**Hand-over after the visit: air-driven exercise glove with table console**

The customer makes rehabilitation aids and supplies clinics, which lend them to stroke patients. They want a soft glove for the right hand that opens and closes the fingers by air, with its tabletop console. The patient works it at home with the good hand. Volume is 10,000 a year. Gloves wear out first, so clinics must be able to swap one without tools.

**Hand**
- Large size: long fingers of 100 to 115 mm from the knuckle, wrists of 150 to 180 mm round.
- From straight, the three long fingers close by 60° at the knuckle, 70° at the middle joint and 50° at the end. Little finger and thumb follow by 50° at each bend.
- Resistance is 0.5 N at each fingertip, closing and opening.
- An 80° swing takes two seconds.
- The helper can take any finger out of the exercise.
- When power fails or is switched off, the hand goes slack.

**Console**
- At most 340 mm wide, 290 deep with its plugs in, and 140 high; 1.5 kg for the whole set with its adapter.
- Runs on 12 V and 12 W from a mains adapter; nothing higher inside.
- Pause between strokes 1 to 10 s, session 0 to 30 minutes, both readable at a glance.
- The hand can work a metre away.

**Duty:** indoors, against the skin, two half-hour sessions a day for two years.

**Cost:** 45 euros ex works, adapter included.

The customer has moulding, pressing, machining and a toolroom, a sewing floor and electronics assembly. Regular suppliers cover castings, sheet metal, springs, tube, rubber, foam, print, plating, motors and pneumatics.

# The design

**What the hand asks**

1. *Load.* The worst joint is a long finger's knuckle. Its tip load acts about 112 mm away along the cloth: 0.5 N × 0.112 m = 0.056 N m, and the glove's own weight adds to that. The middle joint needs 0.5 × 0.067 = 0.033 N m and the end joint 0.011. The little finger's knuckle needs 0.043 and the thumb's base 0.034.

2. *The pump stays off the hand.* It weighs 148 g, so it sits in the console and one 1.3 m hose feeds the glove.

**Bending a finger from its back**

3. *Bellows over cloth that cannot stretch.* Pressure lengthens the bellows, the cloth keeps its length, and the joint curls. Vacuum reverses it. The wearer's joint is the bearing. A one-piece rubber finger would also bend between the joints and need a tool for each length of finger. Separate bellows between stiff blocks bend only where the hand does.

4. *Section.* Fingers lie 23 mm apart, so crests of 16 mm leave 7 mm between chains. With roots of 10.5 mm, the air works on about 124 mm²: 12.4 N at 100 kPa. The bellows' axis lies 11 mm above the middle of the cloth, which gives at most 0.136 N m at rest.

5. *Two lengths, thirteen bellows.* Nine have 11 folds (38.5 mm) and four have 9 (31.5 mm). Three in a row set a long finger's folds about 45 mm apart. The little finger gets two, because a third section would add some 27 mm to the chain even with a shorter nose.

6. *Moulded to a 30° bend.* Each degree moves the bellows 0.19 mm. Moulded straight, a long one would stretch 13.4 mm to reach 70°; from 30° it stretches 7.7 mm. Vented, the hand rests half open.

7. *Blown LDPE, 0.5 mm wall.* At 130,000 bellows a year, blowing forms the folds without a core, which serves the cost aim; moulded silicone would need one for every shot. Every fold has a full radius of 0.5 mm on its hollow side, for life. I estimate 5.2 N/mm for one fold, still to be tested, and that presumes a very soft grade of about 55 MPa. Common LDPE is near 200 MPa and would use up the thrust before 70°. A blow-moulding TPE of about 40 Shore D comes near 55 MPa, should no polyethylene do. The grade is the first thing to prove.

**Holding the bellows on cloth**

8. *Snap-together blocks.* A seat is bonded to the cloth and tacked through its tongues; a cap snaps over it. Each neck has a 9 mm bore and is pushed on a 9.9 mm spigot. That 10% stretch makes the seal, and the cap shuts in the neck's bead. Glue would be slower and would stop a single bellows being changed. Thirteen identical ABS blocks and five tip blocks serve the glove. A tip seat takes a chain's whole thrust, 124 mm² × 0.11 MPa = 13.6 N, so a web joins its prongs and two ribs tie them to its saddle.

9. *Cloth.* The back is 2 mm nylon-faced neoprene, in pieces lapped under the blocks. Its facing must be one that hardly stretches along the finger, or the bellows would lengthen the cloth instead of bending the joint. The wrist strap is 170 mm long, and its hook patch fastens on the loop-faced wrist panel.

**One air line, five fingers**

10. *One pump, both ways.* It gives 5.5 L/min, +150 and −70 kPa. Two 3/2 solenoid valves swap its outlet and inlet. A second pump would add another 148 g and its cost.

11. *Going slack.* A normally open bleed valve vents the glove when current stops. A relief valve opens at 110 kPa.

12. *Hand valves choose the fingers.* Five more solenoids would draw 5 × 0.15 A × 12 V = 9 W, breaking the 12 W limit and the cost aim. A quarter-turn acetal plug in a rubber liner needs no wire, and its handle shows its state.

13. *Wrist box.* A distributor splits the hose into five branch tubes. The box grips the 5 mm hose in a 4.5 mm hole, so that a pull does not reach the barb.

**A box worked with one hand**

14. *Two knobs, one key, one rocker.* A display with keys would need a menu and cost more. The dials have dots for 1 to 10 s and 0 to 30 minutes, but no figures yet. The panel slopes at 50° toward a seated user, and the knobs stand 114 mm apart.

15. *Layout.* The pump lies crosswise on the left, with the valves on the right. Hose and supply leave at the back. This gives 308 × 224 mm, 121 mm high.

16. *Wiring.* One board behind the panel carries the potentiometers, the key and the sockets for the leads. Each lead has a plug. The bleed coil is on for the whole session, so the controller must hold it at 60% duty: 0.09 A through 80 Ω makes 0.65 W instead of 1.8 W.

**Making**

- Case halves, valve clamp, blocks, wrist box and distributor: injection-moulded ABS. The case walls are about 2.5 mm.
- Knobs: moulded ABS, chrome-plated, with stamped aluminium caps.
- Front insert: moulded polycarbonate, with a hole for the lamp.
- Nipples, end plugs, valve bodies and valve plugs: moulded acetal.
- Pump sleeve and valve liners: compression-moulded rubber.
- Cloth: die cut. Panel film: laser-cut PET.
- Bought: pump, solenoids, relief valve, manifold, coupling, tubes, switches, connectors, adapter, screws.

**Assembly and service**

1. Sew all the cloth, pockets included, before anything stiff goes on.
2. Draw the glove over a hand-shaped jig; bond and tack the seats.
3. Lay in nipples and end plugs, push on the bellows, snap on the caps.
4. Add finger tubes, valves, branch tubes and wrist box.
5. Screw the sleeved pump and the clamped valves into the tray; fit sockets and tubes.
6. Fit film, rocker, board, knobs and insert to the top shell.
7. Plug in the leads and close the case with four screws from below. The leads are long enough to lift the top for unplugging.
8. Cycle every set on a dummy hand. The pump and solenoid plugs are interchangeable, and this step finds a swap.

The hose unplugs at the console, so a clinic changes a glove without tools.

**Check**

The model does not yet include the changes required below: it still has the long fingers' present knuckle bellows, the present pump, valves that trap air when shut, a panel film without figures, and the 170 mm wrist strap.

- *Long-finger knuckle, 60° under 0.5 N:* missed. A long bellows arches when resisted. I estimate 0.09 N m at 30° and 0.06 at 50°, where it stops. Before release the three long fingers need a fatter knuckle bellows on the same necks, wider at crests and roots alike so that it arches less, its size still to be worked out; it takes more air and a blow mould of its own. It can grow only upward and sideways, as the crests now clear the seats' tongues by just 10 − 8 − 1.2 = 0.8 mm.
- *Other joints under load:* to be tested. The tightest is the middle joint at 70°, with about 0.037 N m against 0.033 and the glove's own weight. If it stalls there, this bellows must grow too.
- *Opening against 0.5 N:* to be tested. I estimate that vacuum pulls 8.7 N at rest and 4.5 N with the knuckle straight. Under vacuum the cloth only slackens, so the finger turns about the wearer's own joint, some 23 mm below the bellows' axis. On that arm 4.5 N makes 0.10 N m against 0.056. A stiffer finger stays partly bent.
- *80° in two seconds:* missed for the whole hand, by estimate. A swing from straight starts under vacuum, and for the whole hand takes roughly 150 ml of free air: 62 ml up to room pressure and 88 ml on to 100 kPa. The pump gives 92 ml/s unloaded and less under pressure, about 56 ml/s over that second part if its flow falls evenly to nothing at 150 kPa. That makes 62 / 92 + 88 / 56 = 2.2 s; the controller lets the pump run for three. The opening swing is still to be worked out; there the flow fades toward −70 kPa. A pump with more flow is needed before release, sized together with the knuckle bellows; holding both working coils at 60% duty frees 2 × 1.15 = 2.3 W for it.
- *Finger size:* to be tested on hands. A 95 mm finger will not fill this glove.
- *Wrist 150 to 180 mm:* nearly met. At 180 the hook patch begins 43 mm from the strap's root, and the panel reaches 56 mm there at the strap's middle; a corner of the patch may miss its slanting edge, so the strap must be made 15 mm longer.
- *Taking a finger out:* met, by its valve.
- *Slack without power:* met for open fingers, missed for one shut off under pressure, because its valve traps the air. Turning valves only with the console off is no cure: before release each valve must be changed to vent its finger when shut.
- *Size:* met; 308 wide of 340 allowed, about 257 deep with plugs of 290, 121 high of 140.
- *Mass 1.5 kg:* met by estimate, 1.3 kg.
- *12 V, 12 W:* met in steady running; the motor's start draws more for a moment. Pump and two coils take 0.9 A, or 10.8 W; the 5 V circuit adds 0.4 W, which leaves 0.8 W for the rocker's lamp.
- *Pause and session:* both ranges are met, by 10 dots and 31. Reading them at a glance is missed: the film must gain figures, and a name for each dial.
- *One metre reach:* met, 1.3 m of hose.
- *Two years:* to be tested. At eight seconds a cycle, the shortest, that is about 330,000 cycles, and the folds' life is unknown. The pump runs for six of those eight seconds, about 550 hours in all, a life its supplier has to confirm.
- *Against the skin:* to be tested, on the neoprene's inner face.
- *Glove swap without tools:* met.
- *45 euros:* not costed; parts and labour must be priced before tools are ordered. Hand valves, a single pump, blown bellows and repeated blocks serve it.

design.py (build123d, millimetres) builds the pieces and their assembly, and ends with product, the parts list, where each made piece names the folder of its shop programs. Part 1 of 3:

FILE: design.py
"""Pneumatic hand rehabilitation glove (right hand), lying on its two-knob air console."""

import functools
import math
from collections import namedtuple

from build123d import *


ON_FLOOR = (Align.CENTER, Align.CENTER, Align.MIN)


def pose(x, y, z, yaw=0, pitch=0, roll=0):
    return Pos(x, y, z) * Rot(0, 0, yaw) * Rot(0, pitch, 0) * Rot(roll, 0, 0)


def rise(angle):
    return math.tan(math.radians(angle))


# ---- Console: case
WALL, DRAFT, BORE_DRAFT, PLAY = 2.5, 1, 0.55, 0.2
SEAM_Z, FRONT_Y, REAR_Y, HALF_WIDTH, WIDEST_Y = 27, -100, 124, 154, -15
SIDE_R, FRONT_CORNER_R, REAR_CORNER_R, SIDE_LEAN, SHOULDER_R = 620, 54, 30, 5, 4
DOME_CREST = [(-103, 20), (-97, 37), (-90.5, 50), (-76, 62), (-50, 74), (-10, 86), (40, 92), (90, 90), (135, 80)]  # y, z in the middle
DOME_FLANK = [(-103, 20), (-96, 34), (-88, 45), (-73, 54), (-48, 63), (-10, 71), (40, 75), (90, 70), (135, 56)]  # y, z at DOME_X
DOME_X = 155
HUMP_ROWS = [(-90, 100, 0), (-25, 99, 0), (40, 95, 0), (80, 90, 0.5), (116, 83, 6)]  # y, half width at the shoulder, drop under the slope
HUMP_Y, HUMP_Z, HUMP_SLOPE, HUMP_FOOT_Z, HUMP_LEAN, HUMP_R, HUMP_BLEND = -25, 121, 15, 45, 8, 14, 8
FLOOR_Z = 5
TRAY_ROWS = [(9, FLOOR_Z, 7.5), (4, 9, 8.5), (1.3, 16, 6), (0, SEAM_Z, 0)]  # how far the wall stands in, height, how much further at the front
TRAY_ROOM_ROWS = [(8.8, FLOOR_Z + WALL, 8.7), (5.8, 11, 8.4), (3.7, 17, 6), (WALL, SEAM_Z, 0)]
FLOOR_TOP = FLOOR_Z + WALL
FLOOR_R, ROOT_R = 4, 0.8  # inside, where the tray's floor meets its wall, and at the roots of towers, bosses and ribs
LIP_IN, LIP_H = 1.4, 2.5
CASE_POSTS = [(-122, -50, 47), (122, -50, 47), (-112, 88, 60), (112, 88, 60)]  # x, y, height where tower and boss meet
TOWER_D, TOWER_WALL = 11, 1.8
SCREW_D, SCREW_L, SHORT_SCREW_L = 2.9, 13, 9.5  # thread-forming screws
PILOT_D, PILOT_DEEP, BOSS_D, SCREW_HOLE = 2.3, 16, 6, 3.3
FOOT_D, FOOT_PLACES = 16, [(x, y) for x in (-103, 103) for y in (-72, 102)]
VENT_COUNT, VENT_PITCH, VENT_SIZE, VENT_AT = 14, 7, (30, 2.5), (-45, -15)
PORT_W, PORT_TOP, PORT_Z, JACK_X, AIR_X, PORT_HOLE = 66, 46, 36, -16, 16, 8.2  # the back wall's upstand

# ---- Console: front insert and panel
INSERT_W, INSERT_TOP, INSERT_R, INSERT_LEAN, INSERT_RIM, INSERT_SINK = 147, 50, 9, 22, 2.5, 2
INSERT_FACE = pose(0, FRONT_Y - 0.5, SEAM_Z, roll=-INSERT_LEAN)
EAR_X, EAR_Y, EAR_Z, EAR_W, EAR_T = 58, -83, 33, 10, 2
LAMP_X, LAMP_Y, LAMP_Z, LAMP_D = 4, -86, 41, 5
PANEL_SLOPE, PANEL_Y, PANEL_Z, PANEL_RIM, PANEL_FLARE = 50, -53.5, 87, 1, 58
PANEL = pose(0, PANEL_Y, PANEL_Z, roll=PANEL_SLOPE)
OVERLAY_W, OVERLAY_H, OVERLAY_R, OVERLAY_T = 186, 73, 12, 0.25
KNOB_X, KEY_Y, KEY_RING_R = 57, -23, 6
KEY_HOLE = 18  # the film over it gives the key its gap and stroke at about 6 N
WELL_D, WELL_FLOOR_D, WELL_DEEP, WELL_FLOOR, POT_HOLE = 29, 26.5, 1.3, 2, 7.3
ROCKER_BEZEL, ROCKER_CUT = (21, 15), (19.4, 13)  # standard cut-out for the 21 x 15 rocker
ROCKER_WINDOW = (ROCKER_CUT[0] + 0.4, ROCKER_CUT[1] + 0.4, 0.5)
ROCKER_DEEP, ROCKER_TAB, ROCKER_TAB_PITCH, ROCKER_TILT = 12.5, 7.5, 7, 10
ROCKER = PANEL * Pos(0, 0, OVERLAY_T)
DIAL_R, DIAL_ARC_R, DIAL_ARC, DOT_D, SMALL_DOT_D, ENGRAVE = 19.5, 17, 160, 1.6, 0.8, 0.05
INTERVAL_DOTS = [(-162 + 36 * k, DOT_D) for k in range(10)]  # clockwise from the top: 1 to 10 s
TIME_DOTS = [(-DIAL_ARC, DOT_D)] + [(-138 + 9.5 * k, SMALL_DOT_D if k % 5 else DOT_D) for k in range(1, 31)]  # 0 to 30 min
# The dials span a little more than the potentiometers turn: the controller takes the nearest dot, and each end stop as the end dot
KNOB_SKIRT_D, KNOB_TOP_D, KNOB_H, KNOB_WALL, KNOB_FLUTES, KNOB_LIFT = 27, 24, 14.5, 1.8, 20, -0.8
KNOB_CAP_D, KNOB_CAP_T, KNOB_SET = 20.5, 0.5, (22, 28)  # how far each knob stands clockwise of the top
POINTER_FROM, POINTER_TO, POINTER_W = 4.5, 8.5, 1
CRUSH, CRUSH_RIBS = 0.15, (30, 90, 150)  # how far three ribs in a knob's hub stand into the shaft, and where
POT_SHAFT, POT_FLAT, POT_FLAT_L, POT_FRONT, POT_LEN, POT_TURN = 6, 4.5, 7, 10, 15, 300  # 9 mm potentiometer with M7 bush and D shaft
POT_PIN, POT_PIN_Y, POT_PEG, POT_BUSH = 2.5, 7.5, 9.6, 7

# ---- Console: board
BOARD_T, BOARD_HALF, BOARD_LOW, BOARD_HIGH, BOARD_NOTCH = 1.6, 74, -34, 16, (14, -11)
BOARD_CORNERS = [(-BOARD_HALF, BOARD_LOW), (BOARD_HALF, BOARD_LOW), (BOARD_HALF, BOARD_HIGH), (BOARD_NOTCH[0], BOARD_HIGH), BOARD_NOTCH,
                 (-BOARD_NOTCH[0], BOARD_NOTCH[1]), (-BOARD_NOTCH[0], BOARD_HIGH), (-BOARD_HALF, BOARD_HIGH)]
BOARD_R = 2
BOARD_TOP = -WELL_DEEP - WELL_FLOOR - POT_FRONT
BOARD = PANEL * Pos(0, 0, BOARD_TOP - BOARD_T)
BOARD_SCREWS, BOARD_HOLE, BOARD_SCREW_D, BOARD_PILOT, BOARD_BOSS_W = [(x, -25) for x in (-68, -15, 15, 68)], 2.7, 2.2, 1.7, 4.4
KEY_PINS, KEY_H, KEY_PIN_HOLE, PIN_HOLE, PEG_HOLE = (6.5, 4.5), 13, 1.1, 1, 1.8
BUZZER_AT, BUZZER_PINS = (-38, 6), 5  # on the back, toward the vents
Series = namedtuple("Series", "pitch pin hole end deep high plugged")  # end: from the last pin to the header's end; plugged: the height with its plug in
XH, PH = Series(2.5, 0.64, PIN_HOLE, 2.45, 5.8, 7, 9.8), Series(2, 0.5, 0.75, 1.95, 4.5, 6, 8)  # JST XH and JST PH
# Supply, rocker and lamp each have a plug of their own kind. The four loads share one, with the same pins and the same driver behind each
SOCKET_Y = -27
SOCKETS = {"supply": (-57, 4, XH), "rocker": (-44, 3, XH), "lamp": (-31, 2, PH),  # x, poles, series
           "pump": (25, 2, XH), "grip valve": (35.5, 2, XH), "release valve": (46, 2, XH), "bleed valve": (56.5, 2, XH)}

# ---- Console: air side
TUBE_D, TUBE_BORE, BARB_D, BARB_STEM, BARB_L, BARB_BORE = 5, 3, 3.8, 3.4, 7, 1.5
PUMP, MOTOR_D, MOTOR_L, HEAD_L, HEAD_D, PUMP_PORT = Pos(-62, 55, 31), 32, 48, 34, 38, 9
SLEEVE_X, SLEEVE_L, SLEEVE_WALL, SLEEVE_EAR, SLEEVE_SEAT, SLEEVE_BORE = -20, 30, 3, 26, 14.5, 31.2
EAR_GRIP, WASHER_D, WASHER_T = 2.6, 9, 0.8  # the bosses stand through the sleeve's ears, so that the screws clamp on plastic
SOLENOID_X, SOLENOID_Y, SOLENOID_Z, SOLENOID_PITCH = 30, 10, 17, 20
COIL_L, COIL_W, COIL_H, VALVE_HEAD_L = 22, 16, 14, 12
SOLENOIDS = [pose(SOLENOID_X + k * SOLENOID_PITCH, SOLENOID_Y, SOLENOID_Z, 90) for k in range(4)]  # grip, release, bleed; the relief valve
CLAMP_T, CLAMP_W, CLAMP_SPAN, PAD, PAD_GAP = 2.5, 12, 68, (14, 10, 3), 2
CLAMP = Pos(SOLENOID_X + SOLENOID_PITCH, SOLENOID_Y - COIL_L / 2, SOLENOID_Z + COIL_H / 2 + PAD_GAP)
SLEEVE_BOSSES = [(PUMP * Pos(SLEEVE_X, side * SLEEVE_EAR, EAR_GRIP - SLEEVE_SEAT)).position for side in (-1, 1)]
CLAMP_BOSSES = [(CLAMP * Pos(side * CLAMP_SPAN / 2, 0, 0)).position for side in (-1, 1)]
LINK_TUBE_L, MANIFOLD_D, BARB_ROOT, TAIL_D, TAIL_L = 24, 8, 1.5, 4, 5
PUMP_PORTS = [Pos(HEAD_L, side * PUMP_PORT, 0) for side in (-1, 1)]  # outlet, inlet
PUMP_TAGS = [Pos(-MOTOR_L, side * 12, 0) for side in (-1, 1)]
LINE_PORT, COMMON_PORT = Pos(VALVE_HEAD_L, 0, 0), pose(VALVE_HEAD_L / 2, 0, COIL_H / 2 - 1, pitch=-90)
COIL_TAGS = [Pos(2 - COIL_L, side * 3, COIL_H / 2) for side in (-1, 1)]
MANIFOLD = Pos(SOLENOID_X + 1.5 * SOLENOID_PITCH, SOLENOID_Y + VALVE_HEAD_L + LINK_TUBE_L + 2 * BARB_ROOT + MANIFOLD_D / 2 - 1, SOLENOID_Z)
MANIFOLD_PORTS = [pose((k - 1.5) * SOLENOID_PITCH, 1 - MANIFOLD_D / 2, 0, -90) for k in range(4)] + [pose(-SOLENOID_PITCH, MANIFOLD_D / 2 - 1, 0, 90)]
PUMP_TUBE_WAYS = [[(2, 38, 43), (21, 22, 50)], [(14, 55, 47), (41, 26, 54)]]
AIR_PORT, JACK = pose(AIR_X, REAR_Y, PORT_Z, 90), pose(JACK_X, REAR_Y, PORT_Z, roll=-90)
SOCKET_THREAD_L, COUPLING_L, AIR_PLUG_END = 10, 14, 26
ELBOW = pose(AIR_PLUG_END - 5, -4, 0, -90)

# ---- Glove: anchor blocks and bellows
BLOCK_L, TIP_L, BLOCK_W, BLOCK_H, BLOCK_WALL, BLOCK_ROOF, BLOCK_R, AXIS_Z = 16, 10, 16, 19, 1.2, 2.4, 1, 10
PRONG_L, TIP_PRONG_L, TIP_PRONG_X, PRONG_Y, PRONG_T, HOOK = 7, 4, 1.5, 3.75, 1, 0.5
STEP_Z, LATCH_PLAY = 17.4, 0.25  # with the cap down on the seat's foot, the hooks stand so far clear of the steps in its slits
HOOK_Z = STEP_Z + LATCH_PLAY
SEAT_T, SADDLE_Z = 1.2, 7
TIP_RIB_Z, TIP_ROOT_R = 4, 1  # the top of a tip seat's ribs, under the bead and the plug's collar; where they meet the prongs, and its tongue the saddle
NOTCH_LEAN = 3  # of the sides of a cap's notch, along which the mould's core shuts on its cavity
TONGUE_L, TIP_TONGUE_L, TONGUE_W = 4, 6, 11  # a seat is bonded to the cloth, and bar-tacked against peeling through a tongue under each bellows
STITCH_D, STITCH_PITCH, STITCH_IN = 1.2, 3.2, 1.9
BELLOWS = {"Long bellows": 11, "Short bellows": 9}  # folds
CREST_D, ROOT_D, FOLD_PITCH = 16, 10.5, 3.5
SKIN, FOLD_R = 0.5, 0.5  # every fold is a full radius, FOLD_R on its hollow side
FOLD_SPAN = Vector(FOLD_PITCH / 2, (CREST_D - ROOT_D) / 2 - 2 * FOLD_R - SKIN)  # from the centre of a root's radius to that of the next crest's
FLANK = math.degrees(math.atan2(FOLD_SPAN.Y, FOLD_SPAN.X) + math.asin((2 * FOLD_R + SKIN) / FOLD_SPAN.length))
# Every bellows is moulded to the bend of a relaxed finger joint. Vented, it holds the hand at rest, and vacuum has only this much to take out.
REST_BEND = 30
TORQUES = {"Long bellows": (0.09, 0.16), "Short bellows": (0.12, 0.18)}  # N m about the cloth's fold: at the rest bend and 100 kPa; at the straight joint and 110 kPa
# A neck is stretched 10% over its nipple's spigot, and its hollow bead is shut in behind the cap's wall and the seat's saddle
NECK_D, NECK_L, BEAD_H, BEAD_R, NOTCH_D, MOUTH_ANGLE, MOUTH_LAND = 10, 3.4, 0.75, 0.3, 10.9, 118, 0.02
SPIGOT_D, SPIGOT_L, SPIGOT_BORE, COLLAR_D, COLLAR_T = 9.9, 3.5, 7.7, 12.4, 0.9
WAIST_D, NIPPLE_BORE, FLANGE_T = 7, 5, 1.3

# ---- Glove: cloth. On the flat hand x runs toward the fingertips and y toward the thumb; the back of the cloth is z = 0
CLOTH, FINGER_PITCH, FINGER_W, THUMB_W, CLOTH_CORNER_R = 2, 23, 22, 28, 2
LAP, KNUCKLE_LAP_X, JOINT_FOLD_R = 13, 9, 15  # pieces lap so far to each side of a block's middle, and under the wrist panel from so far ahead of it
HAND = pose(43, 62, 138, 210, -42, 17)
Fold = namedtuple("Fold", "x y heading angle radius")  # a line through x, y, square to heading; a positive angle turns the cloth down
THUMB_FOLD = Fold(0, 50, 85, 25, 7)
KNUCKLE_EDGE = [(17, -47), (18, -35), (21, -12), (27, 11), (24, 34), (28, 47), (25, 58), (12, 65), (0, 69), (-5, 78), (-12, 89)]
WRIST_EDGE = [(-15, -46), (-44, -38), (-57, -14), (-61, 20), (-60, 48), (-52, 68), (-34, 83)]
Section = namedtuple("Section", "joint bellows limit")  # limit: the joint's full bend
KNUCKLE, MIDDLE, END = Section("knuckle", "Long bellows", 70), Section("middle", "Short bellows", 80), Section("end", "Long bellows", 60)
THUMB_BASE = Section("base", "Short bellows", 55)
Digit = namedtuple("Digit", "facet base pocket sections")  # facet: the folds that lead to it; base: the first block's x, y and heading
# The glove is a large size. With the fingertip in its pocket's nose, each joint of a long finger of 100 to 115 from the knuckle lies under its own bellows;
# the thumb's base bellows lies 27 behind the index finger's, over the joint of a thumb of 60 to 75
DIGITS = {
    "little": Digit([], (-3, -1.5 * FINGER_PITCH, -7), "Little", [KNUCKLE, END._replace(limit=80)]),
    "ring": Digit([], (0, -0.5 * FINGER_PITCH, -1), "Finger", [KNUCKLE, MIDDLE, END]),
    "middle": Digit([], (6, 0.5 * FINGER_PITCH, 2), "Finger", [KNUCKLE, MIDDLE, END]),
    "index": Digit([], (0, 1.5 * FINGER_PITCH, 6), "Finger", [KNUCKLE, MIDDLE, END]),
    "thumb": Digit([THUMB_FOLD], (-22, 68, 25), "Thumb", [THUMB_BASE, END]),
}
WEB_FOLD, WEB_VALLEY_R, WEB_FOLD_R = Fold(0, 16, 85, 58, 4), 6, 6  # the web turns down beside the index finger, and out again toward the thumb
WEB_BAY, WEB_TAIL = (2, 25), (-10, 12)  # the bay's root, from the index's second block; the edges of the thumb's lap under the wrist panel
WEB_FLARE = 3  # of the web past the thumb's pocket
PULL_TAB = [(2, 2), (5, 5), (8, 10), (12, 10), (13, 5)]  # an ear of the web, by which the thumb's pocket is pulled on; from that pocket's outer edge at the second block
# nose: how far a pocket reaches past the tip block's middle; corner: the nose's radius;
# deep, tip: the room at the mouth and over the fingertip; radius: of the palm side. The pockets are drawn as a finger fills them; empty, they lie flat
Pocket = namedtuple("Pocket", "width nose corner deep tip radius")
MOUTH_X, POCKET_LAP_X = -11, -2  # where a pocket's palm piece and its back begin, from the last block but one
FINGERTIP, TOE_R, TOE_SLIT = 10, 2, 0.3  # the fingertip's middle, behind the nose; the fold of the flap that shuts the nose
POCKETS = {"Little": Pocket(20, 25, 9.5, 15, 11, 6), "Finger": Pocket(FINGER_W, 10, 7, 19, 13, 6.5), "Thumb": Pocket(THUMB_W, 12, 11, 19, 15, 9)}
STITCH_L, SEAM_IN, THREAD_D = 2.5, 3, 0.4  # the stitching that shows, so far inside an edge
STRAP_W = 26
WRIST_STRAP_AT, WRIST_STRAP_L, WRIST_STRAP_FOLDS = (-44, 18, 90), 170, [Fold(23, 0, 13, 177, 3), Fold(122, 0, 0, -38, 15)]
PALM_STRAP_AT, PALM_STRAP_L, PALM_STRAP_FOLDS = (-6, -28, -96), 120, [Fold(44, 0, -27, 28, 20)]
HOOK_TAPE_L, HOOK_TAPE_LAP, HOOK_TAPE_FOLD, HOOK_PATCH = 64, 12, Fold(26, 0, 18, 34, 15), (30, 20)

# ---- Glove: finger valves and wrist box
HANDLE_L, HANDLE_W, HANDLE_H, HANDLE_R, HANDLE_WALL, RIDGE_W, HANDLE_Z = 17, 12.5, 12.8, 4, 1.1, 2, 6
GRIP_RIBS, GRIP_PITCH, GRIP_W, GRIP_H, GRIP_SPAN = 3, 3.5, 1, 0.5, (2, 11)  # on each flank of a handle; between these heights over its rim
BARREL_D, BARREL_BORE, BARREL_HALF, BARREL_FLOOR, VALVE_HALF = 10, 6.5, 4.4, 1.2, 5.5
PLUG_D, PLUG_END, LUG_W, LUG_H = 4.5, -6.1, 1.6, 1.5
SEAL_D, SEAL_BORE, SEAL_L, SEAL_PORT, SEAL_KEY = 6.6, 4.1, 5.8, 2.2, 1.2  # its wall of 1.25 is squeezed to 1
SEAL_Z = BARREL_FLOOR - BARREL_HALF
CLIP_D, CLIP_GROOVE, CLIP_T = 7, 3.2, 0.6  # DIN 6799
CLIP_Z = -BARREL_HALF - 0.1 - CLIP_T
VALVES = {  # place, and how far the handle is turned toward shut
    "little": (pose(64, 104, 110, 183, -15, 65), 75),
    "ring": (pose(76, 92, 112, 189, -26, 53), 60),
    "middle": (pose(84, 81, 119, 204, -31, 31), 55),
    "index": (pose(100, 71, 124, 222, -32, 20), 90),
    "thumb": (pose(118, 66, 120, 258, -29, -19), 90),
}
BOX = pose(126, 106, 92.7, 218, -28, 25)
BOX_L, BOX_W, BOX_H, BOX_WALL, BOX_R = 36, 56, 13, 1.6, 4
BOX_SCREWS, BOX_SCREW_L, BOX_WEB, BOX_WELL, HOSE_GRIP = [(-11.5, -9), (-11.5, 9)], 6.5, 1.5, 4.8, 4.5
BOX_PINS, GALLERY_BORE, CEMENT = [(12.5, -23), (12.5, 23)], 6, 0.15
PLUG_HOLLOW, BOX_ROOT_R = 3.5, 0.3
OUTLET_PITCH, GALLERY_D, GALLERY_L, GALLERY_X, GALLERY_ROOT = 9, 8.6, 46, -1, 5.5
DISTRIBUTOR = BOX * Pos(GALLERY_X, 0, 0)
OUTLETS = [(k - 2) * OUTLET_PITCH for k in range(5)]

# ---- Hose, supply and leads
# The hose is 1.3 m long. It runs out to the right, comes back on top of itself, and lies in a coil behind the console
COIL_AT, COIL_R, COIL_PITCH, COIL_STEPS = (48, 170), 34, 6, 21
HOSE_WAY = [(149, 137, 66), (148, 159, 47), (145, 171, 26), (147, 166, 9), (153, 149, 3.3), (165, 118, 3), (177, 87, 3), (191, 50, 3), (204, 25, 3), (222, 8, 3), (222, -17, 3), (199, -23, 3),
            (187, -2, 4), (191, 25, 8), (187, 53, 9), (176, 82, 9), (165, 114, 9), (154, 141, 9.5), (137, 152, 9), (110, 145, 4), (80, 137, 3),
            *((COIL_AT[0] - COIL_R * math.sin(k * math.pi / 4), COIL_AT[1] - COIL_R * math.cos(k * math.pi / 4), 3 + COIL_PITCH * k / 8) for k in range(COIL_STEPS)),
            (73, 194, 21), (82, 170, 27), (70, 150, 34)]
LIFT, LIFT_AXIS = 30, Axis(HOSE_WAY[3], Vector(HOSE_WAY[3]) - Vector(HOSE_WAY[9]))  # the glove is raised to work, about the hose's run on the table
LEAD_WAY = [(-20, 185, 22), (-38, 215, 4), (-69, 224, 1.4), (-99, 217, 1.4), (-129, 206, 1.4), (-156, 190, 3)]
ADAPTER_W, ADAPTER_L, ADAPTER_H, MAINS_PITCH = 52, 88, 37, 18.6  # Europlug
ADAPTER = pose(-248, 150, ADAPTER_H / 2, 12)
SLACK = [(0, -39, 32), (0, -50, 19), (1, -68, 17), (5, -72, 11), (5, -55, 10), (5, -32, 16)]  # from a socket's x: a loop that lets the top shell be lifted to unplug it
WIRE_D, LEAD_D, RELIEF_L, DC_PLUG_L = 1.3, 2.6, 14, 32


# ================================================================ Console


def plan(inset, z, tuck=0):
    """The console's outline at a height, so far inside the seam."""
    with BuildSketch() as outline:
        with Locations((0, (FRONT_Y + tuck + REAR_Y) / 2)):
            Rectangle(3 * HALF_WIDTH, REAR_Y - FRONT_Y - tuck - 2 * inset)
        for side in (-1, 1):
            with Locations(pose(side * (HALF_WIDTH - SIDE_R), WIDEST_Y, 0, 90)):
                Circle(SIDE_R - inset, mode=Mode.INTERSECT)
        fillet(outline.vertices().group_by(Axis.Y)[0], FRONT_CORNER_R - inset)
        fillet(outline.vertices().group_by(Axis.Y)[-1], REAR_CORNER_R - inset)
    return Pos(0, 0, z) * outline.sketch


@functools.cache
def dome(inset):
    """The leaning side wall under the crowned top. The room inside it runs on below the seam, where its shoulder's radius runs out at the front."""
    with BuildPart() as body:
        for x, points in ((-DOME_X, DOME_FLANK), (0, DOME_CREST), (DOME_X, DOME_FLANK)):
            line = Edge.make_spline(points)
            points = [line @ (k / 16) + (line % (k / 16)).rotate(Axis.Z, -90) * inset for k in range(17)]
            with BuildSketch(Plane.YZ.offset(x)):
                with BuildLine():
                    Spline(points)
                    Polyline(points[-1], (points[-1].X, 0), (points[0].X, 0), points[0])
                make_face()
        loft()
        extrude(plan(inset * (1 - rise(SIDE_LEAN)), SEAM_Z - inset), HUMP_Z, taper=SIDE_LEAN, mode=Mode.INTERSECT)
        fillet(body.faces().filter_by(GeomType.BSPLINE).sort_by(SortBy.AREA)[-1].edges(), SHOULDER_R - inset)
    return body.part


@functools.cache
def hump(inset, front):
    """The raised middle, whose sloping front is the panel."""
    with BuildPart() as body:
        for y, half, drop in HUMP_ROWS:
            top, half = HUMP_Z - (y - HUMP_Y) * rise(HUMP_SLOPE) - drop - inset, half - inset
            foot = half + (top - HUMP_FOOT_Z) * rise(HUMP_LEAN)
            with BuildSketch(Plane.XZ.offset(-y)) as section:
                Polygon((-foot, HUMP_FOOT_Z), (foot, HUMP_FOOT_Z), (half, top), (-half, top), align=None)
                fillet(section.vertices().group_by(Axis.Y)[-1], HUMP_R - inset)
        loft()
        split(bisect_by=Plane(PANEL).offset(front), keep=Keep.BOTTOM)
        fillet(body.faces().filter_by(Plane(PANEL)).sort_by(Axis.Z)[-1].edges().filter_by(lambda e: e.center().Z > HUMP_FOOT_Z + 1), 2)
    return body.part


def panel_recess(grow, floor):
    """The overlay's seat, with its flared rim."""
    with BuildPart() as recess:
        with BuildSketch(Plane(PANEL).offset(floor)):
            RectangleRounded(OVERLAY_W + 2 * grow, OVERLAY_H + 2 * grow, OVERLAY_R + grow)
        extrude(amount=12, taper=-PANEL_FLARE)
    return recess.part


def notch(y, width, top, radius, depth):
    """An opening that stands on the seam, from y backward."""
    with BuildPart() as opening:
        with BuildSketch(Plane.XZ.offset(-y)) as outline:
            low = SEAM_Z - 5
            foot = width / 2 + (top - low) * rise(DRAFT)
            Polygon((-foot, low), (foot, low), (width / 2, top), (-width / 2, top), align=None)
            fillet(outline.vertices().group_by(Axis.Y)[-1], radius)
        extrude(amount=-depth)
    return opening.part


@functools.cache
def shell_skin():
    with BuildPart() as skin:
        add(dome(0))
        add(hump(0, PANEL_RIM))
        fillet(skin.edges(Select.NEW), HUMP_BLEND)
        add(panel_recess(0.5, 0), mode=Mode.SUBTRACT)
        with Locations(*[PANEL * Pos(x, 0, -WELL_DEEP) for x in (-KNOB_X, KNOB_X)]):  # the knobs' wells
            Cone(WELL_FLOOR_D / 2, WELL_FLOOR_D / 2 + 2 * rise(PANEL_FLARE), 2, align=ON_FLOOR, mode=Mode.SUBTRACT)
    return skin.part


def board_boss(x, y):
    """A fin behind the panel, upright so that it leaves the mould, with a face for the board."""
    face = PANEL * Pos(x, y, BOARD_TOP)
    with BuildPart() as boss:
        with BuildSketch(Plane.XY.offset(face.position.Z - 4)):
            with Locations((x, face.position.Y + 2)):
                Rectangle(BOARD_BOSS_W, 16, align=(Align.CENTER, Align.MAX))
        extrude(amount=26, taper=-0.5)
        with Locations(face * Pos(0, -3, 0)):
            Box(10, 30, -BOARD_TOP - 1.5, align=(Align.CENTER, Align.MIN, Align.MIN), mode=Mode.INTERSECT)
    return boss.part


@functools.cache
def shell_room():
    """What the core of the top shell's mould forms: the room less its bosses, with the rebate and both notches."""
    with BuildPart() as room:
        add(dome(WALL))
        add(hump(WALL, -WALL + 0.5))
        add(panel_recess(1.5, -WALL), mode=Mode.SUBTRACT)
        extrude(plan(LIP_IN - PLAY, SEAM_Z), LIP_H + PLAY, taper=SIDE_LEAN)
        for x, y, z in CASE_POSTS + [(side * EAR_X, EAR_Y, EAR_Z + EAR_T) for side in (-1, 1)]:
            with Locations((x, y, z)):
                Cone(BOSS_D / 2, BOSS_D / 2 + 25 * rise(0.6), 25, align=ON_FLOOR, mode=Mode.SUBTRACT)
                if (x, y, z) in CASE_POSTS:
                    fillet(room.edges(Select.LAST).filter_by(GeomType.BSPLINE), ROOT_R)
                Cone(PILOT_D / 2 + 0.05, PILOT_D / 2 - 0.1, PILOT_DEEP, align=ON_FLOOR)
        with Locations(*[PANEL * Pos(x, 0, -WELL_DEEP - WELL_FLOOR) for x in (-KNOB_X, KNOB_X)]):
            Cone(WELL_D / 2, WELL_D / 2 + 2.5, 1, align=ON_FLOOR, mode=Mode.SUBTRACT)
        add([board_boss(x, y) for x, y in BOARD_SCREWS], mode=Mode.SUBTRACT)
        add(notch(FRONT_Y - 2, INSERT_W + 2 * PLAY, INSERT_TOP + PLAY, INSERT_R + PLAY, 15) & Pos(0, 0, SEAM_Z) * Box(400, 400, 99, align=ON_FLOOR, mode=Mode.PRIVATE))
        add(notch(REAR_Y - 8, PORT_W + 2 * PLAY, PORT_TOP + PLAY, 4, 10) & Pos(0, 0, SEAM_Z) * Box(400, 400, 99, align=ON_FLOOR, mode=Mode.PRIVATE))
    return room.part


@functools.cache
def panel_openings():
    """The holes for the two bushes, the rocker and the key."""
    with BuildPart() as openings:
        with Locations(*[PANEL * Pos(x, 0, -WELL_DEEP - WELL_FLOOR) for x in (-KNOB_X, KNOB_X)]):
            Cylinder(POT_HOLE / 2, WELL_FLOOR, align=ON_FLOOR)
        with BuildSketch(Plane(PANEL)):
            Rectangle(*ROCKER_CUT)
            with Locations((0, KEY_Y)):
                RectangleRounded(KEY_HOLE, KEY_HOLE, 5)
        extrude(amount=-WALL)
    return openings.part


@functools.cache
def make_top_shell():
    with BuildPart() as shell:
        add(shell_skin())
        add(shell_room(), mode=Mode.SUBTRACT)
        add(panel_openings(), mode=Mode.SUBTRACT)
        with Locations(*[PANEL * Pos(x, y, BOARD_TOP) for x, y in BOARD_SCREWS]):
            Cylinder(BOARD_PILOT / 2, SHORT_SCREW_L, align=ON_FLOOR, mode=Mode.SUBTRACT)
    return shell.part


@functools.cache
def tray_skin():
    with BuildPart() as skin:
        loft([plan(*row) for row in TRAY_ROWS])
    return skin.part


@functools.cache
def tower_wells():
    """The wells through which the case screws go in from below."""
    with BuildPart() as wells:
        for x, y, z in CASE_POSTS:
            bore, deep = TOWER_D / 2 - TOWER_WALL, z - WALL - FLOOR_Z
            with Locations((x, y, FLOOR_Z)):
                Cone(bore + deep * rise(1.5), bore, deep, align=ON_FLOOR)
            fillet(wells.edges(Select.LAST).sort_by(Axis.Z)[-1], ROOT_R)
    return wells.part


@functools.cache
def tray_room():
    """What the core of the tray's mould forms: the room less its towers, bosses and ribs, with the screw holes and vents."""
    with BuildPart() as room:
        loft([plan(*row) for row in TRAY_ROOM_ROWS])
        fillet(room.faces().sort_by(Axis.Z)[0].edges(), FLOOR_R)
        add(tray_posts(), mode=Mode.SUBTRACT)
        with BuildSketch(Plane.XY.offset(FLOOR_TOP)):  # ribs under the coils
            with Locations((CLAMP.position.X, CLAMP.position.Y)), GridLocations(0, COIL_L / 2, 1, 2):
                Rectangle(2 * SOLENOID_PITCH + COIL_W, 1.5)
        extrude(amount=SOLENOID_Z - COIL_H / 2 - FLOOR_TOP, taper=DRAFT, mode=Mode.SUBTRACT)
        with BuildSketch(Plane.XY.offset(FLOOR_TOP)):  # ribs under the pump's sleeve
            with Locations((PUMP.position.X + SLEEVE_X, PUMP.position.Y)), GridLocations(SLEEVE_L / 2, 0, 2, 1):
                Rectangle(1.5, MOTOR_D / 2)
        extrude(amount=PUMP.position.Z - MOTOR_D / 2 - SLEEVE_WALL - FLOOR_TOP, taper=DRAFT, mode=Mode.SUBTRACT)
        floor = room.faces().group_by(Axis.Z)[0].sort_by(SortBy.AREA)[-1]
        fillet(floor.inner_wires().edges(), ROOT_R)
        with BuildSketch(Plane.XY.offset(FLOOR_Z)):  # vents for the pump's air and heat, and for the buzzer
            with Locations(VENT_AT), GridLocations(VENT_PITCH, 0, VENT_COUNT, 1):
                SlotOverall(*VENT_SIZE, rotation=90)
        extrude(amount=WALL)
    return room.part


@functools.cache
def tray_posts():
    """The towers for the case screws, and the bosses for the pump's sleeve and the valves' clamp."""
    with BuildPart() as posts:
        for x, y, z in CASE_POSTS:
            with Locations((x, y, FLOOR_TOP)):
                Cone(TOWER_D / 2 + (z - FLOOR_TOP) * rise(1.5), TOWER_D / 2, z - FLOOR_TOP, align=ON_FLOOR)
            with Locations((x, y, z - WALL)):
                Cylinder(SCREW_HOLE / 2, WALL, align=ON_FLOOR, mode=Mode.SUBTRACT)
        for x, y, z in SLEEVE_BOSSES:  # ribs on which the ears sit
            with BuildSketch(Plane.XY.offset(FLOOR_TOP)):
                with Locations((x, y)), PolarLocations(0, 2, 0, 180):
                    Rectangle(WASHER_D + 3, 1.5)
            extrude(amount=z - EAR_GRIP - FLOOR_TOP, taper=DRAFT)
        for x, y, z in SLEEVE_BOSSES + CLAMP_BOSSES:
            with Locations((x, y, FLOOR_TOP)):
                Cone(BOSS_D / 2 + (z - FLOOR_TOP) * rise(DRAFT), BOSS_D / 2, z - FLOOR_TOP, align=ON_FLOOR)
                Cone(PILOT_D / 2 - 0.1, PILOT_D / 2 + 0.05, z - FLOOR_TOP, align=ON_FLOOR, mode=Mode.SUBTRACT)
    return posts.part


@functools.cache
def tray_rim():
    """The lip that locates the top shell, open at the insert, and the upstand that carries the two ports"""
    with BuildPart() as rim:
        extrude(plan(LIP_IN, SEAM_Z), LIP_H, taper=SIDE_LEAN)
        extrude(plan(WALL, SEAM_Z), LIP_H, mode=Mode.SUBTRACT)
        with Locations((0, FRONT_Y, SEAM_Z)):
            Box(INSERT_W + 3, 20, 10, mode=Mode.SUBTRACT)
        with BuildPart() as upstand:
            with BuildSketch(Plane.XY.offset(SEAM_Z)):
                with Locations((0, REAR_Y - WALL / 2)):
                    Rectangle(PORT_W, WALL)
            extrude(amount=PORT_TOP - SEAM_Z, taper=0.5)
            fillet(upstand.edges().group_by(Axis.Z)[-1].sort_by(SortBy.LENGTH)[:2], 4)
    return rim.part


def make_base_tray():
    with BuildPart() as tray:
        add(tray_skin())
        add(tray_room(), mode=Mode.SUBTRACT)
        add(tray_posts())
        add(tower_wells(), mode=Mode.SUBTRACT)
        add(tray_rim())
        with Locations(*[pose(x, REAR_Y, PORT_Z, roll=90) for x in (JACK_X, AIR_X)]):
            Cylinder(PORT_HOLE / 2, 10, mode=Mode.SUBTRACT)
    return tray.part


def insert_outline(y, inset):
    with BuildSketch(Plane.XZ.offset(-y)) as outline:
        with Locations((0, (SEAM_Z + INSERT_TOP) / 2)):
            Rectangle(INSERT_W - 2 * inset, INSERT_TOP - SEAM_Z - 2 * inset)
        fillet(outline.vertices().group_by(Axis.Y)[-1], INSERT_R - inset)
    return outline.sketch


def insert_plane(depth):
    """The insert's leaning face, so far in; its normal points out."""
    return Plane(INSERT_FACE * Rot(90, 0, 0)).offset(-depth)


def make_front_insert():
    back = INSERT_SINK + 2
    with BuildPart() as insert:
        loft([insert_outline(EAR_Y - 2, 0), insert_outline(EAR_Y - 20, 0.2)])
        split(bisect_by=insert_plane(0), keep=Keep.BOTTOM)
        split(bisect_by=insert_plane(back), keep=Keep.TOP)
        with BuildPart(mode=Mode.SUBTRACT):  # the sunk field inside the rim
            loft([insert_outline(EAR_Y, INSERT_RIM + 1), insert_outline(EAR_Y - 20, INSERT_RIM)])
            split(bisect_by=insert_plane(INSERT_SINK), keep=Keep.TOP)
        with BuildPart():  # slotted ears and the lamp's collar
            with BuildSketch(Plane.XZ.offset(-FRONT_Y)):
                with Locations(*[(side * EAR_X, EAR_Z + EAR_T / 2) for side in (-1, 1)]):
                    Rectangle(EAR_W, EAR_T + 0.2)
                with Locations((LAMP_X, LAMP_Z)):
                    Circle(LAMP_D / 2 + 1.5)
            extrude(amount=FRONT_Y - EAR_Y - 4, taper=0.5)
            with Locations((LAMP_X, LAMP_Y + 10, LAMP_Z)):
                Box(20, 20, 20, mode=Mode.SUBTRACT)
            split(bisect_by=insert_plane(back - 0.5), keep=Keep.BOTTOM)
        with BuildSketch(Plane.XY.offset(EAR_Z - 1)):
            for side in (-1, 1):
                with Locations((side * EAR_X, EAR_Y)):
                    Circle(SCREW_HOLE / 2)
                    Polygon((-SCREW_HOLE / 2, 0), (SCREW_HOLE / 2, 0), (SCREW_HOLE / 2 + 0.1, 5), (-SCREW_HOLE / 2 - 0.1, 5), align=None)
        extrude(amount=EAR_T + 2, mode=Mode.SUBTRACT)
        with Locations(pose(LAMP_X, LAMP_Y, LAMP_Z, roll=90)):
            Cylinder(LAMP_D / 2 + 0.05, 20, align=ON_FLOOR, mode=Mode.SUBTRACT)
    return insert.part


def on_dial(x, angle, radius):
    return (x + radius * math.sin(math.radians(angle)), radius * math.cos(math.radians(angle)))


def make_overlay():
    with BuildPart() as overlay:
        with BuildSketch():
            RectangleRounded(OVERLAY_W, OVERLAY_H, OVERLAY_R)
            RectangleRounded(*ROCKER_WINDOW, mode=Mode.SUBTRACT)
            with GridLocations(2 * KNOB_X, 0, 2, 1):
                Circle(WELL_D / 2, mode=Mode.SUBTRACT)
        extrude(amount=OVERLAY_T)
        with BuildSketch(Plane.XY.offset(OVERLAY_T)):  # the dials' dots and arcs, and the ring round the key
            with Locations((0, KEY_Y)):
                Circle(KEY_RING_R + 0.15)
                Circle(KEY_RING_R - 0.15, mode=Mode.SUBTRACT)
            for x, dots in ((-KNOB_X, INTERVAL_DOTS), (KNOB_X, TIME_DOTS)):
                SlotArc(Edge.make_three_point_arc(*(on_dial(x, a, DIAL_ARC_R) for a in (-DIAL_ARC, 0, DIAL_ARC))), 0.3)
                for angle, d in dots:
                    with Locations(on_dial(x, angle, DIAL_R)):
                        Circle(d / 2)
        extrude(amount=-ENGRAVE, mode=Mode.SUBTRACT)
    return overlay.part


def make_knob():
    """The pointer lies toward +y, opposite the shaft's flat."""
    roof = BOARD_TOP + POT_FRONT + POT_LEN - KNOB_LIFT
    with BuildPart() as knob:
        Cone(KNOB_SKIRT_D / 2, KNOB_TOP_D / 2, KNOB_H, align=ON_FLOOR)
        fillet(knob.edges().sort_by(Axis.Z)[-1], 0.8)
        with PolarLocations(KNOB_SKIRT_D / 2 + 1.6, KNOB_FLUTES, 180 / KNOB_FLUTES), Locations(Rot(0, -3, 0)):
            Cylinder(2.3, 2 * KNOB_H, mode=Mode.SUBTRACT)
        with Locations((0, 0, KNOB_H - KNOB_CAP_T)):
            Cylinder(KNOB_CAP_D / 2 + 0.1, 1, align=ON_FLOOR, mode=Mode.SUBTRACT)
        Cone(KNOB_SKIRT_D / 2 - KNOB_WALL - 0.3, KNOB_TOP_D / 2 - KNOB_WALL, roof, align=ON_FLOOR, mode=Mode.SUBTRACT)
        with Locations((0, 0, roof - POT_FLAT_L + 0.5)):  # the hub grips the D shaft
            Cone(POT_SHAFT / 2 + 1.3, POT_SHAFT / 2 + 1.5, POT_FLAT_L - 0.5, align=ON_FLOOR)
        fillet(knob.edges().filter_by_position(Axis.Z, roof - 0.1, roof + 0.1), KNOB_WALL / 2)  # where skirt and hub meet the roof
        with BuildSketch(Plane.XY.offset(roof)):
            Circle(POT_SHAFT / 2 + 0.03)
            with Locations((0, POT_SHAFT / 2 - POT_FLAT - 2)):
                Rectangle(POT_SHAFT + 1, 4, mode=Mode.SUBTRACT)
            with Locations(*[Rot(0, 0, angle) * Pos(POT_SHAFT / 2 - CRUSH + 0.5, 0) for angle in CRUSH_RIBS]):
                Circle(0.5, mode=Mode.SUBTRACT)
        extrude(amount=-POT_FLAT_L, taper=-BORE_DRAFT, mode=Mode.SUBTRACT)
    return knob.part


def make_knob_cap():
    with BuildPart() as cap:
        with BuildSketch():
            Circle(KNOB_CAP_D / 2)
            with Locations((0, (POINTER_FROM + POINTER_TO) / 2)):
                SlotCenterToCenter(POINTER_TO - POINTER_FROM, POINTER_W, rotation=90, mode=Mode.SUBTRACT)
        extrude(amount=KNOB_CAP_T)
    return cap.part


def socket_pins(poles, series):
    return [(k - (poles - 1) / 2) * series.pitch for k in range(poles)]


def make_control_board():
    with BuildPart() as board:
        with BuildSketch() as outline:
            Polygon(*BOARD_CORNERS, align=None)
            fillet(outline.vertices(), BOARD_R)
            with Locations(*BOARD_SCREWS):
                Circle(BOARD_HOLE / 2, mode=Mode.SUBTRACT)
            with Locations((-KNOB_X, 0), (KNOB_X, 0)):
                with Locations((0, -POT_PIN_Y)), GridLocations(POT_PIN, 0, 3, 1):
                    Circle(PIN_HOLE / 2, mode=Mode.SUBTRACT)
                with GridLocations(POT_PEG, 0, 2, 1):
                    Circle(PEG_HOLE / 2, mode=Mode.SUBTRACT)
            with Locations((0, KEY_Y)), GridLocations(*KEY_PINS, 2, 2):
                Circle(KEY_PIN_HOLE / 2, mode=Mode.SUBTRACT)
            with Locations(BUZZER_AT), GridLocations(BUZZER_PINS, 0, 2, 1):
                Circle(PIN_HOLE / 2, mode=Mode.SUBTRACT)
            for x, poles, series in SOCKETS.values():
                with Locations((x, SOCKET_Y)), GridLocations(series.pitch, 0, poles, 1):
                    Circle(series.hole / 2, mode=Mode.SUBTRACT)
        extrude(amount=BOARD_T)
    return board.part


def make_pump_sleeve():
    """A rubber ring round the pump's motor, along x, with two ears."""
    with BuildPart() as sleeve:
        with BuildSketch(Plane.YZ):
            Circle(MOTOR_D / 2 + SLEEVE_WALL)
            with Locations((0, SLEEVE_WALL / 2 - SLEEVE_SEAT)):
                RectangleRounded(2 * SLEEVE_EAR + 14, SLEEVE_WALL, 1)
            Circle(SLEEVE_BORE / 2, mode=Mode.SUBTRACT)
        extrude(amount=SLEEVE_L / 2, both=True)
        with Locations((0, -SLEEVE_EAR, -SLEEVE_SEAT), (0, SLEEVE_EAR, -SLEEVE_SEAT)):
            Cylinder(BOSS_D / 2, 2 * SLEEVE_WALL, mode=Mode.SUBTRACT)
    return sleeve.part


def make_valve_clamp():
    """A bar over the three coils, with teeth between them and two ribs along its back."""
    with BuildPart() as clamp:
        with BuildSketch():
            SlotCenterToCenter(CLAMP_SPAN, CLAMP_W)
            with GridLocations(CLAMP_SPAN, 0, 2, 1):
                Circle(SCREW_HOLE / 2, mode=Mode.SUBTRACT)
        extrude(amount=CLAMP_T, taper=DRAFT)
        with BuildSketch(Plane.XY.offset(CLAMP_T)):
            with GridLocations(0, CLAMP_W / 2, 1, 2):
                Rectangle(CLAMP_SPAN - 12, 1.5)
        extrude(amount=3, taper=DRAFT)
        with BuildSketch():
            with Locations(*[(k * SOLENOID_PITCH + side * (COIL_W / 2 + 0.8), 0) for k, side in ((-1, -1), (-1, 1), (1, -1), (1, 1))]):
                Rectangle(1.4, CLAMP_W - 2)
        extrude(amount=-3 - PAD_GAP, taper=DRAFT)
    return clamp.part


# ================================================================ Glove: bellows and anchor blocks


def spine(folds):
    """A frame at each root and crest of a bellows, x along its axis, from the inlet neck to the outlet neck."""
    radius = folds * FOLD_PITCH / math.radians(REST_BEND)
    return [Pos(0, 0, -radius) * Rot(0, REST_BEND * k / (2 * folds), 0) * Pos(0, 0, radius) for k in range(2 * folds + 1)]


def necks(folds):
    """A frame at the root of each neck, x into the bellows."""
    return Location(), spine(folds)[-1] * Rot(0, 0, 180)


def arc_round(x, y, radius, start, end):
    """An arc about x, y between two slopes; a positive radius arches over its centre, a negative one hangs under it."""
    return Edge.make_three_point_arc(*((x + abs(radius) * math.sin(t), y + radius * math.cos(t)) for t in map(math.radians, (start, (start + end) / 2, end))))


def neck_profile(wall, longer):
    """The lines (x, radius) of an inlet neck, from its end over the bead to the first flank."""
    crown, root, foot = BEAD_R + SKIN, NECK_D / 2, (NECK_D - ROOT_D) / 2 / rise(FLANK)
    slope = math.degrees(math.acos(1 - BEAD_H / (BEAD_R + crown)))
    half = (BEAD_R + crown) * math.sin(math.radians(slope))
    bead = half + 0.2 - NECK_L
    return [Edge.make_line((-NECK_L - longer, root - wall), (bead - half, root - wall)), arc_round(bead - half, root + BEAD_R, -BEAD_R - wall, 0, slope),
            arc_round(bead, root + BEAD_H - crown, crown - wall, -slope, slope), arc_round(bead + half, root + BEAD_R, -BEAD_R - wall, -slope, 0),
            Edge.make_line((bead + half, root - wall), (foot, root - wall)), arc_round(foot, root + FOLD_R, -FOLD_R - wall, 0, FLANK)]


def bellows_body(folds, wall=0, longer=0):
    """The folded tube as a solid, or with wall the room in it: crests and roots are turned about the spine, and flanks join them. longer lengthens both necks."""
    crest = arc_round(0, CREST_D / 2 - FOLD_R - SKIN, FOLD_R + SKIN - wall, -FLANK, FLANK)
    root = arc_round(0, ROOT_D / 2 + FOLD_R, -FOLD_R - wall, -FLANK, FLANK)
    neck = neck_profile(wall, longer)
    profiles = [neck, *([crest if k % 2 else root] for k in range(1, 2 * folds)), [line.mirror(Plane.YZ) for line in neck]]
    faces, rings = [], []
    for frame, lines in zip(spine(folds), profiles):
        faces += [frame * Face.revolve(line, 360, Axis.X) for line in lines]
        ends = sorted((line @ end for line in lines for end in (0, 1)), key=lambda point: point.X)
        rings += [frame * Pos(point.X, 0, 0) * Location(Plane.YZ) * Edge.make_circle(point.Y) for point in (ends[0], ends[-1])]
    flanks = [Face.make_surface_from_curves(a, b) for a, b in zip(rings[1::2], rings[2::2])]
    return Solid(Shell(faces + flanks + [Face(Wire(rings[k])) for k in (0, -1)]))


@functools.cache
def make_bellows(name):
    with BuildPart() as bellows:
        add(bellows_body(BELLOWS[name]))
        add(bellows_body(BELLOWS[name], SKIN, 1), mode=Mode.SUBTRACT)
        with Locations(*[neck * pose(-NECK_L, 0, 0, pitch=90) for neck in necks(BELLOWS[name])]):  # each mouth is countersunk, as a lead-in
            Cone(NECK_D / 2 - MOUTH_LAND, 0, (NECK_D / 2 - MOUTH_LAND) / rise(MOUTH_ANGLE / 2), align=ON_FLOOR, mode=Mode.SUBTRACT)
    return bellows.part


def block_seat(length, tongue, prong, prong_x, ends):
    """A foot with a tongue and a saddle under each neck, and two prongs that snap into the cap."""
    outer = PRONG_Y + PRONG_T
    with BuildPart() as seat:
        with BuildSketch():
            RectangleRounded(length, BLOCK_W, BLOCK_R + 0.5)
            with Locations(*[(end * length / 2, 0) for end in ends]):
                RectangleRounded(2 * tongue, TONGUE_W, 2)
            with Locations(*[(end * (length / 2 + tongue - STITCH_IN), 0) for end in ends]), GridLocations(0, STITCH_PITCH, 1, 3):
                Circle(STITCH_D / 2, mode=Mode.SUBTRACT)
        extrude(amount=SEAT_T)
        with BuildSketch(Plane.XY.offset(SEAT_T)):
            with Locations(*[(end * (length - BLOCK_WALL) / 2, 0) for end in ends]):
                Rectangle(BLOCK_WALL, NOTCH_D + 0.1)
        extrude(amount=SADDLE_Z - SEAT_T, taper=DRAFT)
        with BuildSketch(Plane.YZ):
            with Locations((0, AXIS_Z)):
                Circle(NOTCH_D / 2)
        extrude(amount=length, both=True, mode=Mode.SUBTRACT)
        with BuildPart():
            with BuildSketch(Plane.YZ.offset(prong_x)):
                Polygon((PRONG_Y - 0.15, SEAT_T), (outer + 1.1, SEAT_T), (outer + 0.3, SEAT_T + 1.5), (outer, HOOK_Z), (outer + HOOK, HOOK_Z), (outer + HOOK, HOOK_Z + 0.3),
                        (outer - 0.1, BLOCK_H - 0.1), (PRONG_Y + 0.02, BLOCK_H - 0.1), align=None)
                mirror(about=Plane.YZ)
            extrude(amount=prong, both=True)
            with BuildSketch(Plane.XY.offset(SEAT_T)):
                with Locations((prong_x, 0)):
                    Rectangle(prong, BLOCK_W)
            extrude(amount=BLOCK_H, taper=BORE_DRAFT, mode=Mode.INTERSECT)
    return seat.part


def neck_notch():
    """It closes round a bellows' stretched neck, in front of the bead."""
    grip = NOTCH_D / 2
    mouth = grip + AXIS_Z * rise(NOTCH_LEAN)
    with BuildSketch(Plane.YZ) as outline:
        with Locations((0, AXIS_Z)):
            Circle(grip)
        Polygon((-mouth, 0), (mouth, 0), (grip, AXIS_Z), (-grip, AXIS_Z), align=None)
    return outline.sketch


def block_cap(length, prong, prong_x, ends):
    """A hood that stands on the seat's foot, with a notch for the neck in each of its open ends, and two stepped slits for the prongs."""
    outer = PRONG_Y + PRONG_T
    with BuildPart() as cap:
        with BuildSketch(Plane.XY.offset(SEAT_T)):
            RectangleRounded(length, BLOCK_W, BLOCK_R + 0.5)
        extrude(amount=BLOCK_H - SEAT_T, taper=DRAFT)
        fillet(cap.faces().sort_by(Axis.Z)[-1].edges(), BLOCK_R)
        with BuildSketch(Plane.XY.offset(SEAT_T)):
            RectangleRounded(length - 2 * BLOCK_WALL, BLOCK_W - 2 * BLOCK_WALL, 0.3)
        extrude(amount=BLOCK_H - BLOCK_ROOF - SEAT_T, taper=BORE_DRAFT, mode=Mode.SUBTRACT)
        for end in ends:
            extrude(neck_notch(), length, dir=(end, 0, 0), mode=Mode.SUBTRACT)
        for z, edge in ((BLOCK_H - BLOCK_ROOF, outer + 0.1), (STEP_Z, outer + HOOK + 0.1)):
            inner = PRONG_Y - HOOK - 0.1
            with Locations(*[(prong_x, side * (inner + edge) / 2, z) for side in (-1, 1)]):
                Box(prong, edge - inner, BLOCK_ROOF, align=ON_FLOOR, mode=Mode.SUBTRACT)
    return cap.part

def make_block_seat():
    return block_seat(BLOCK_L, TONGUE_L, PRONG_L, 0, (-1, 1))


def make_block_cap():
    return block_cap(BLOCK_L, PRONG_L, 0, (-1, 1))


def tip_ribs():
    """A bridge from a tip seat's saddle that sweeps up into its web, cored out to a rib in line with each prong."""
    saddle, web, outer = BLOCK_WALL - TIP_L / 2 - 0.1, TIP_PRONG_X - TIP_PRONG_L / 2 + 0.1, PRONG_Y + (PRONG_T + BLOCK_WALL) / 2
    with BuildPart() as ribs:
        with BuildSketch(Plane.XY.offset(SEAT_T)), Locations(((saddle + web) / 2, 0)):
            Rectangle(web - saddle + BLOCK_WALL, 2 * outer)
        extrude(amount=TIP_RIB_Z + TIP_ROOT_R - SEAT_T, taper=BORE_DRAFT)
        with BuildSketch(Plane.XZ), Locations((web, TIP_RIB_Z)):
            RectangleRounded(TIP_L, TIP_L, TIP_ROOT_R, align=(Align.MAX, Align.MIN))
        extrude(amount=BLOCK_W, both=True, mode=Mode.SUBTRACT)
        with BuildPart(mode=Mode.SUBTRACT) as core:
            with BuildSketch(Plane.XY.offset(SEAT_T - 0.05)), Locations(((saddle + web) / 2, 0)):
                RectangleRounded(web - saddle, 2 * (outer - BLOCK_WALL), TIP_ROOT_R)
            extrude(amount=AXIS_Z, taper=-BORE_DRAFT)
            fillet(core.faces().sort_by(Axis.Z)[0].edges(), BLOCK_WALL / 2)
    return ribs.part


def make_tip_seat():
    """It takes a chain's whole thrust, so a web joins its prongs into a channel up to the plug's middle, and two ribs tie the channel to the saddle."""
    with BuildPart() as seat:
        add(block_seat(TIP_L, TIP_TONGUE_L, TIP_PRONG_L, TIP_PRONG_X, (-1,)))
        with BuildSketch(Plane.XZ), Locations((0.1 - TIP_L / 2 - TIP_ROOT_R, SEAT_T + TIP_ROOT_R)):  # the radius at the tongue's root
            Rectangle(TIP_ROOT_R, TIP_ROOT_R + SEAT_T / 2, align=(Align.MIN, Align.MAX))
            Circle(TIP_ROOT_R, mode=Mode.SUBTRACT)
        extrude(amount=(TONGUE_W - PLAY) / 2, both=True)
        with BuildSketch(Plane.XY.offset(SEAT_T)):
            with Locations((TIP_PRONG_X - TIP_PRONG_L / 2, 0)):
                Rectangle(BLOCK_WALL, 2 * PRONG_Y + PRONG_T, align=(Align.MIN, Align.CENTER))
        extrude(amount=AXIS_Z - SEAT_T, taper=BORE_DRAFT)
        add(tip_ribs())
    return seat.part


def make_tip_cap():
    return block_cap(TIP_L, TIP_PRONG_L, TIP_PRONG_X, (-1,))


def turned(points):
    """The solid that an outline of (x, radius) sweeps round x."""
    with BuildPart() as body:
        with BuildSketch():
            with BuildLine():
                Polyline(points, close=True)
            make_face()
        revolve(axis=Axis.X)
    return body.part


def barb_outline(root, way=1):
    """(x, radius) along a barb for the 5 x 3 tube, from its root to its tip."""
    stem = BARB_STEM / 2
    return [(root + way * x, r) for x, r in ((0, stem), (3.5, stem), (3.5, BARB_D / 2), (BARB_L - 0.6, stem), (BARB_L, TUBE_BORE / 2 - 0.1))]


def barb(root, shoulder=TUBE_D):
    """A solid barb along +x, with a shoulder from the origin up to its root."""
    return turned([(0, 0), (0, shoulder / 2), (root, shoulder / 2), *barb_outline(root), (root + BARB_L, 0)])


def barb_bore(tip):
    """The drafted bore from the origin to a barb's tip, along +x."""
    return turned([(0, 0), (0, BARB_BORE / 2 - tip * rise(BORE_DRAFT)), (tip, BARB_BORE / 2), (tip, 0)])


def spigot_outline(nose):
    """(x, radius) round what takes a neck: from the back of the collar over the spigot, whose tapered nose is at that x, into the bore."""
    root = nose - SPIGOT_L
    return [(root - COLLAR_T, COLLAR_D / 2), (root, COLLAR_D / 2), (root, SPIGOT_D / 2), (nose - 0.7, SPIGOT_D / 2), (nose, SPIGOT_D / 2 - 0.35),
            (nose, SPIGOT_BORE / 2), (root, SPIGOT_BORE / 2 - 0.05)]


def make_link_nipple():
    """Two spigots with their collars, and a waist that lies between the seat's prongs."""
    spigot = spigot_outline(BLOCK_L / 2)
    with BuildPart() as nipple:
        add(turned([(0, NIPPLE_BORE / 2 - 0.05), (0, WAIST_D / 2), (spigot[0][0], WAIST_D / 2), *spigot, (spigot[-1][0], NIPPLE_BORE / 2)]))
        mirror(about=Plane.YZ)
    return nipple.part


def make_inlet_nipple():
    """A spigot, a waist, a flange and a boss that bear on the cap's back wall, and a barb for the finger tube."""
    spigot, tail, boss = spigot_outline(BLOCK_L / 2), -BLOCK_L / 2, NOTCH_D / 2 - 0.05
    flange = tail + BLOCK_WALL + PLAY
    return turned([(tail - BARB_L, BARB_BORE / 2), *barb_outline(tail, -1)[::-1], (tail, boss), (flange, boss), (flange, COLLAR_D / 2), (flange + COLLAR_T, COLLAR_D / 2),
                   (flange + COLLAR_T, WAIST_D / 2), (spigot[0][0], WAIST_D / 2), *spigot, (spigot[-1][0], NIPPLE_BORE / 2), (flange, NIPPLE_BORE / 2 - 0.15), (flange, BARB_BORE / 2 - 0.1)])


def make_end_plug():
    """A blind spigot that shuts a chain's last neck. It points toward -x, and its nose is at x = 0."""
    spigot = [(-x, r) for x, r in spigot_outline(0)]
    return turned([(spigot[0][0], 0), *spigot, (spigot[-1][0], 0)])


# ================================================================ Glove: cloth


def allowance(fold):
    return math.radians(abs(fold.angle)) * (fold.radius + CLOTH / 2)


def fold_line(fold, share):
    """A frame on the flat cloth so far through a fold, x across the fold."""
    return pose(fold.x, fold.y, 0, fold.heading) * Pos((share - 0.5) * allowance(fold), 0, 0)


def rolled(fold, share=1):
    """Carries the flat cloth that lies so far through a fold to its place."""
    pivot = -fold.radius - CLOTH if fold.angle > 0 else fold.radius
    return fold_line(fold, 0) * Pos(0, 0, pivot) * Rot(0, fold.angle * share, 0) * Pos(0, 0, -pivot) * fold_line(fold, share).inverse()


def facet(folds):
    """Carries the flat cloth beyond some folds to its place."""
    return functools.reduce(lambda place, fold: place * rolled(fold), folds, Location())


def crease(far, start):
    """Where the flat cloth, coming from the point start, meets the plane of the frame far: a frame on that line, and the angle."""
    normal = far.z_axis.direction
    way = Vector(normal.X, normal.Y).normalized()
    reach = normal.dot(far.position - start) / normal.dot(way)
    sign = math.copysign(1, reach)
    return Pos(start + way * reach) * Rot(0, 0, math.degrees(math.atan2(sign * way.Y, sign * way.X))), sign * math.degrees(math.acos(normal.Z))


def fold_at(line, angle, radius):
    """The fold of that radius which rounds a crease."""
    tangent = (radius + CLOTH * (angle > 0)) * rise(abs(angle) / 2)
    middle = (line * Pos(allowance(Fold(0, 0, 0, angle, radius)) / 2 - tangent, 0, 0)).position
    return Fold(middle.X, middle.Y, line.orientation.Z, angle, radius)


def fold_span(blank, fold, share):
    """From where to where along its line a fold crosses the blank."""
    line = fold_line(fold, share)
    cut = blank.intersect(line * Edge.make_line((0, -300), (0, 300))).edges().sort_by_distance(line.position)[0]
    return sorted((line.inverse() * Pos(v)).position.Y for v in cut.vertices())


def past(blank, fold, share):
    """The part of the flat blank that lies beyond so much of a fold."""
    line = fold_line(fold, share)
    return (blank & line * Pos(300, 0) * Face.make_rect(600, 600)).faces().sort_by_distance(line.position)[0]


def draped(blank, *chains):
    """The flat blank laid over its folds. Each chain of folds runs outward from the part that stays flat."""
    slab = lambda face: Solid.extrude(face.face(), (0, 0, -CLOTH))
    parts = [slab(blank - [past(blank, chain[0], 0) for chain in chains])]
    for chain in chains:
        for k, fold in enumerate(chain):
            sections = []
            for share in (j / 8 for j in range(9)):
                low, high = fold_span(blank, fold, share)
                corners = [(0, low, 0), (0, high, 0), (0, high, -CLOTH), (0, low, -CLOTH)]
                sections.append(facet(chain[:k]) * rolled(fold, share) * fold_line(fold, share) * Wire.make_polygon(corners))
            rest = past(blank, fold, 1)
            parts += [Solid.make_loft(sections), facet(chain[:k + 1]) * slab(rest - past(blank, chain[k + 1], 0) if chain[k + 1:] else rest)]
    with BuildPart() as cloth:
        add(parts[0].fuse(*parts[1:], tol=1e-3))
    return cloth.part


NECK, UNDER = Pos(BLOCK_L / 2, 0, AXIS_Z), Pos(0, 0, -CLOTH)  # from a block: the bellows that starts there, and the cloth that laps under it


def next_pad(section):
    """From the frame under one anchor block to that under the next."""
    return NECK * spine(BELLOWS[section.bellows])[-1] * Pos((TIP_L if section.joint == "end" else BLOCK_L) / 2, 0, -AXIS_Z)


@functools.cache
def pads(digit):
    """The frame under each anchor block of a digit, from its base to its tip."""
    x, y, heading = DIGITS[digit].base
    frames = [HAND * facet(DIGITS[digit].facet) * pose(x, y, 0, heading)]
    for section in DIGITS[digit].sections:
        frames.append(frames[-1] * next_pad(section))
    return frames


def joint_fold(section):
    """The fold of the cloth under a bellows, and how far along the flat cloth the next block stands."""
    far = UNDER.inverse() * next_pad(section)
    fold = fold_at(*crease(far, Vector()), JOINT_FOLD_R)
    return fold, (rolled(fold).inverse() * far).position.X


def joint_piece_pattern(section, start):
    fold, far = joint_fold(section)
    with BuildSketch() as blank:
        with Locations((start, 0)):
            RectangleRounded(far + LAP - start, FINGER_W, CLOTH_CORNER_R, align=(Align.MIN, Align.CENTER))
    return blank.face(), [fold]


def knuckle_piece_pattern():
    return joint_piece_pattern(KNUCKLE, KNUCKLE_LAP_X)


def middle_piece_pattern():
    return joint_piece_pattern(MIDDLE, -LAP)
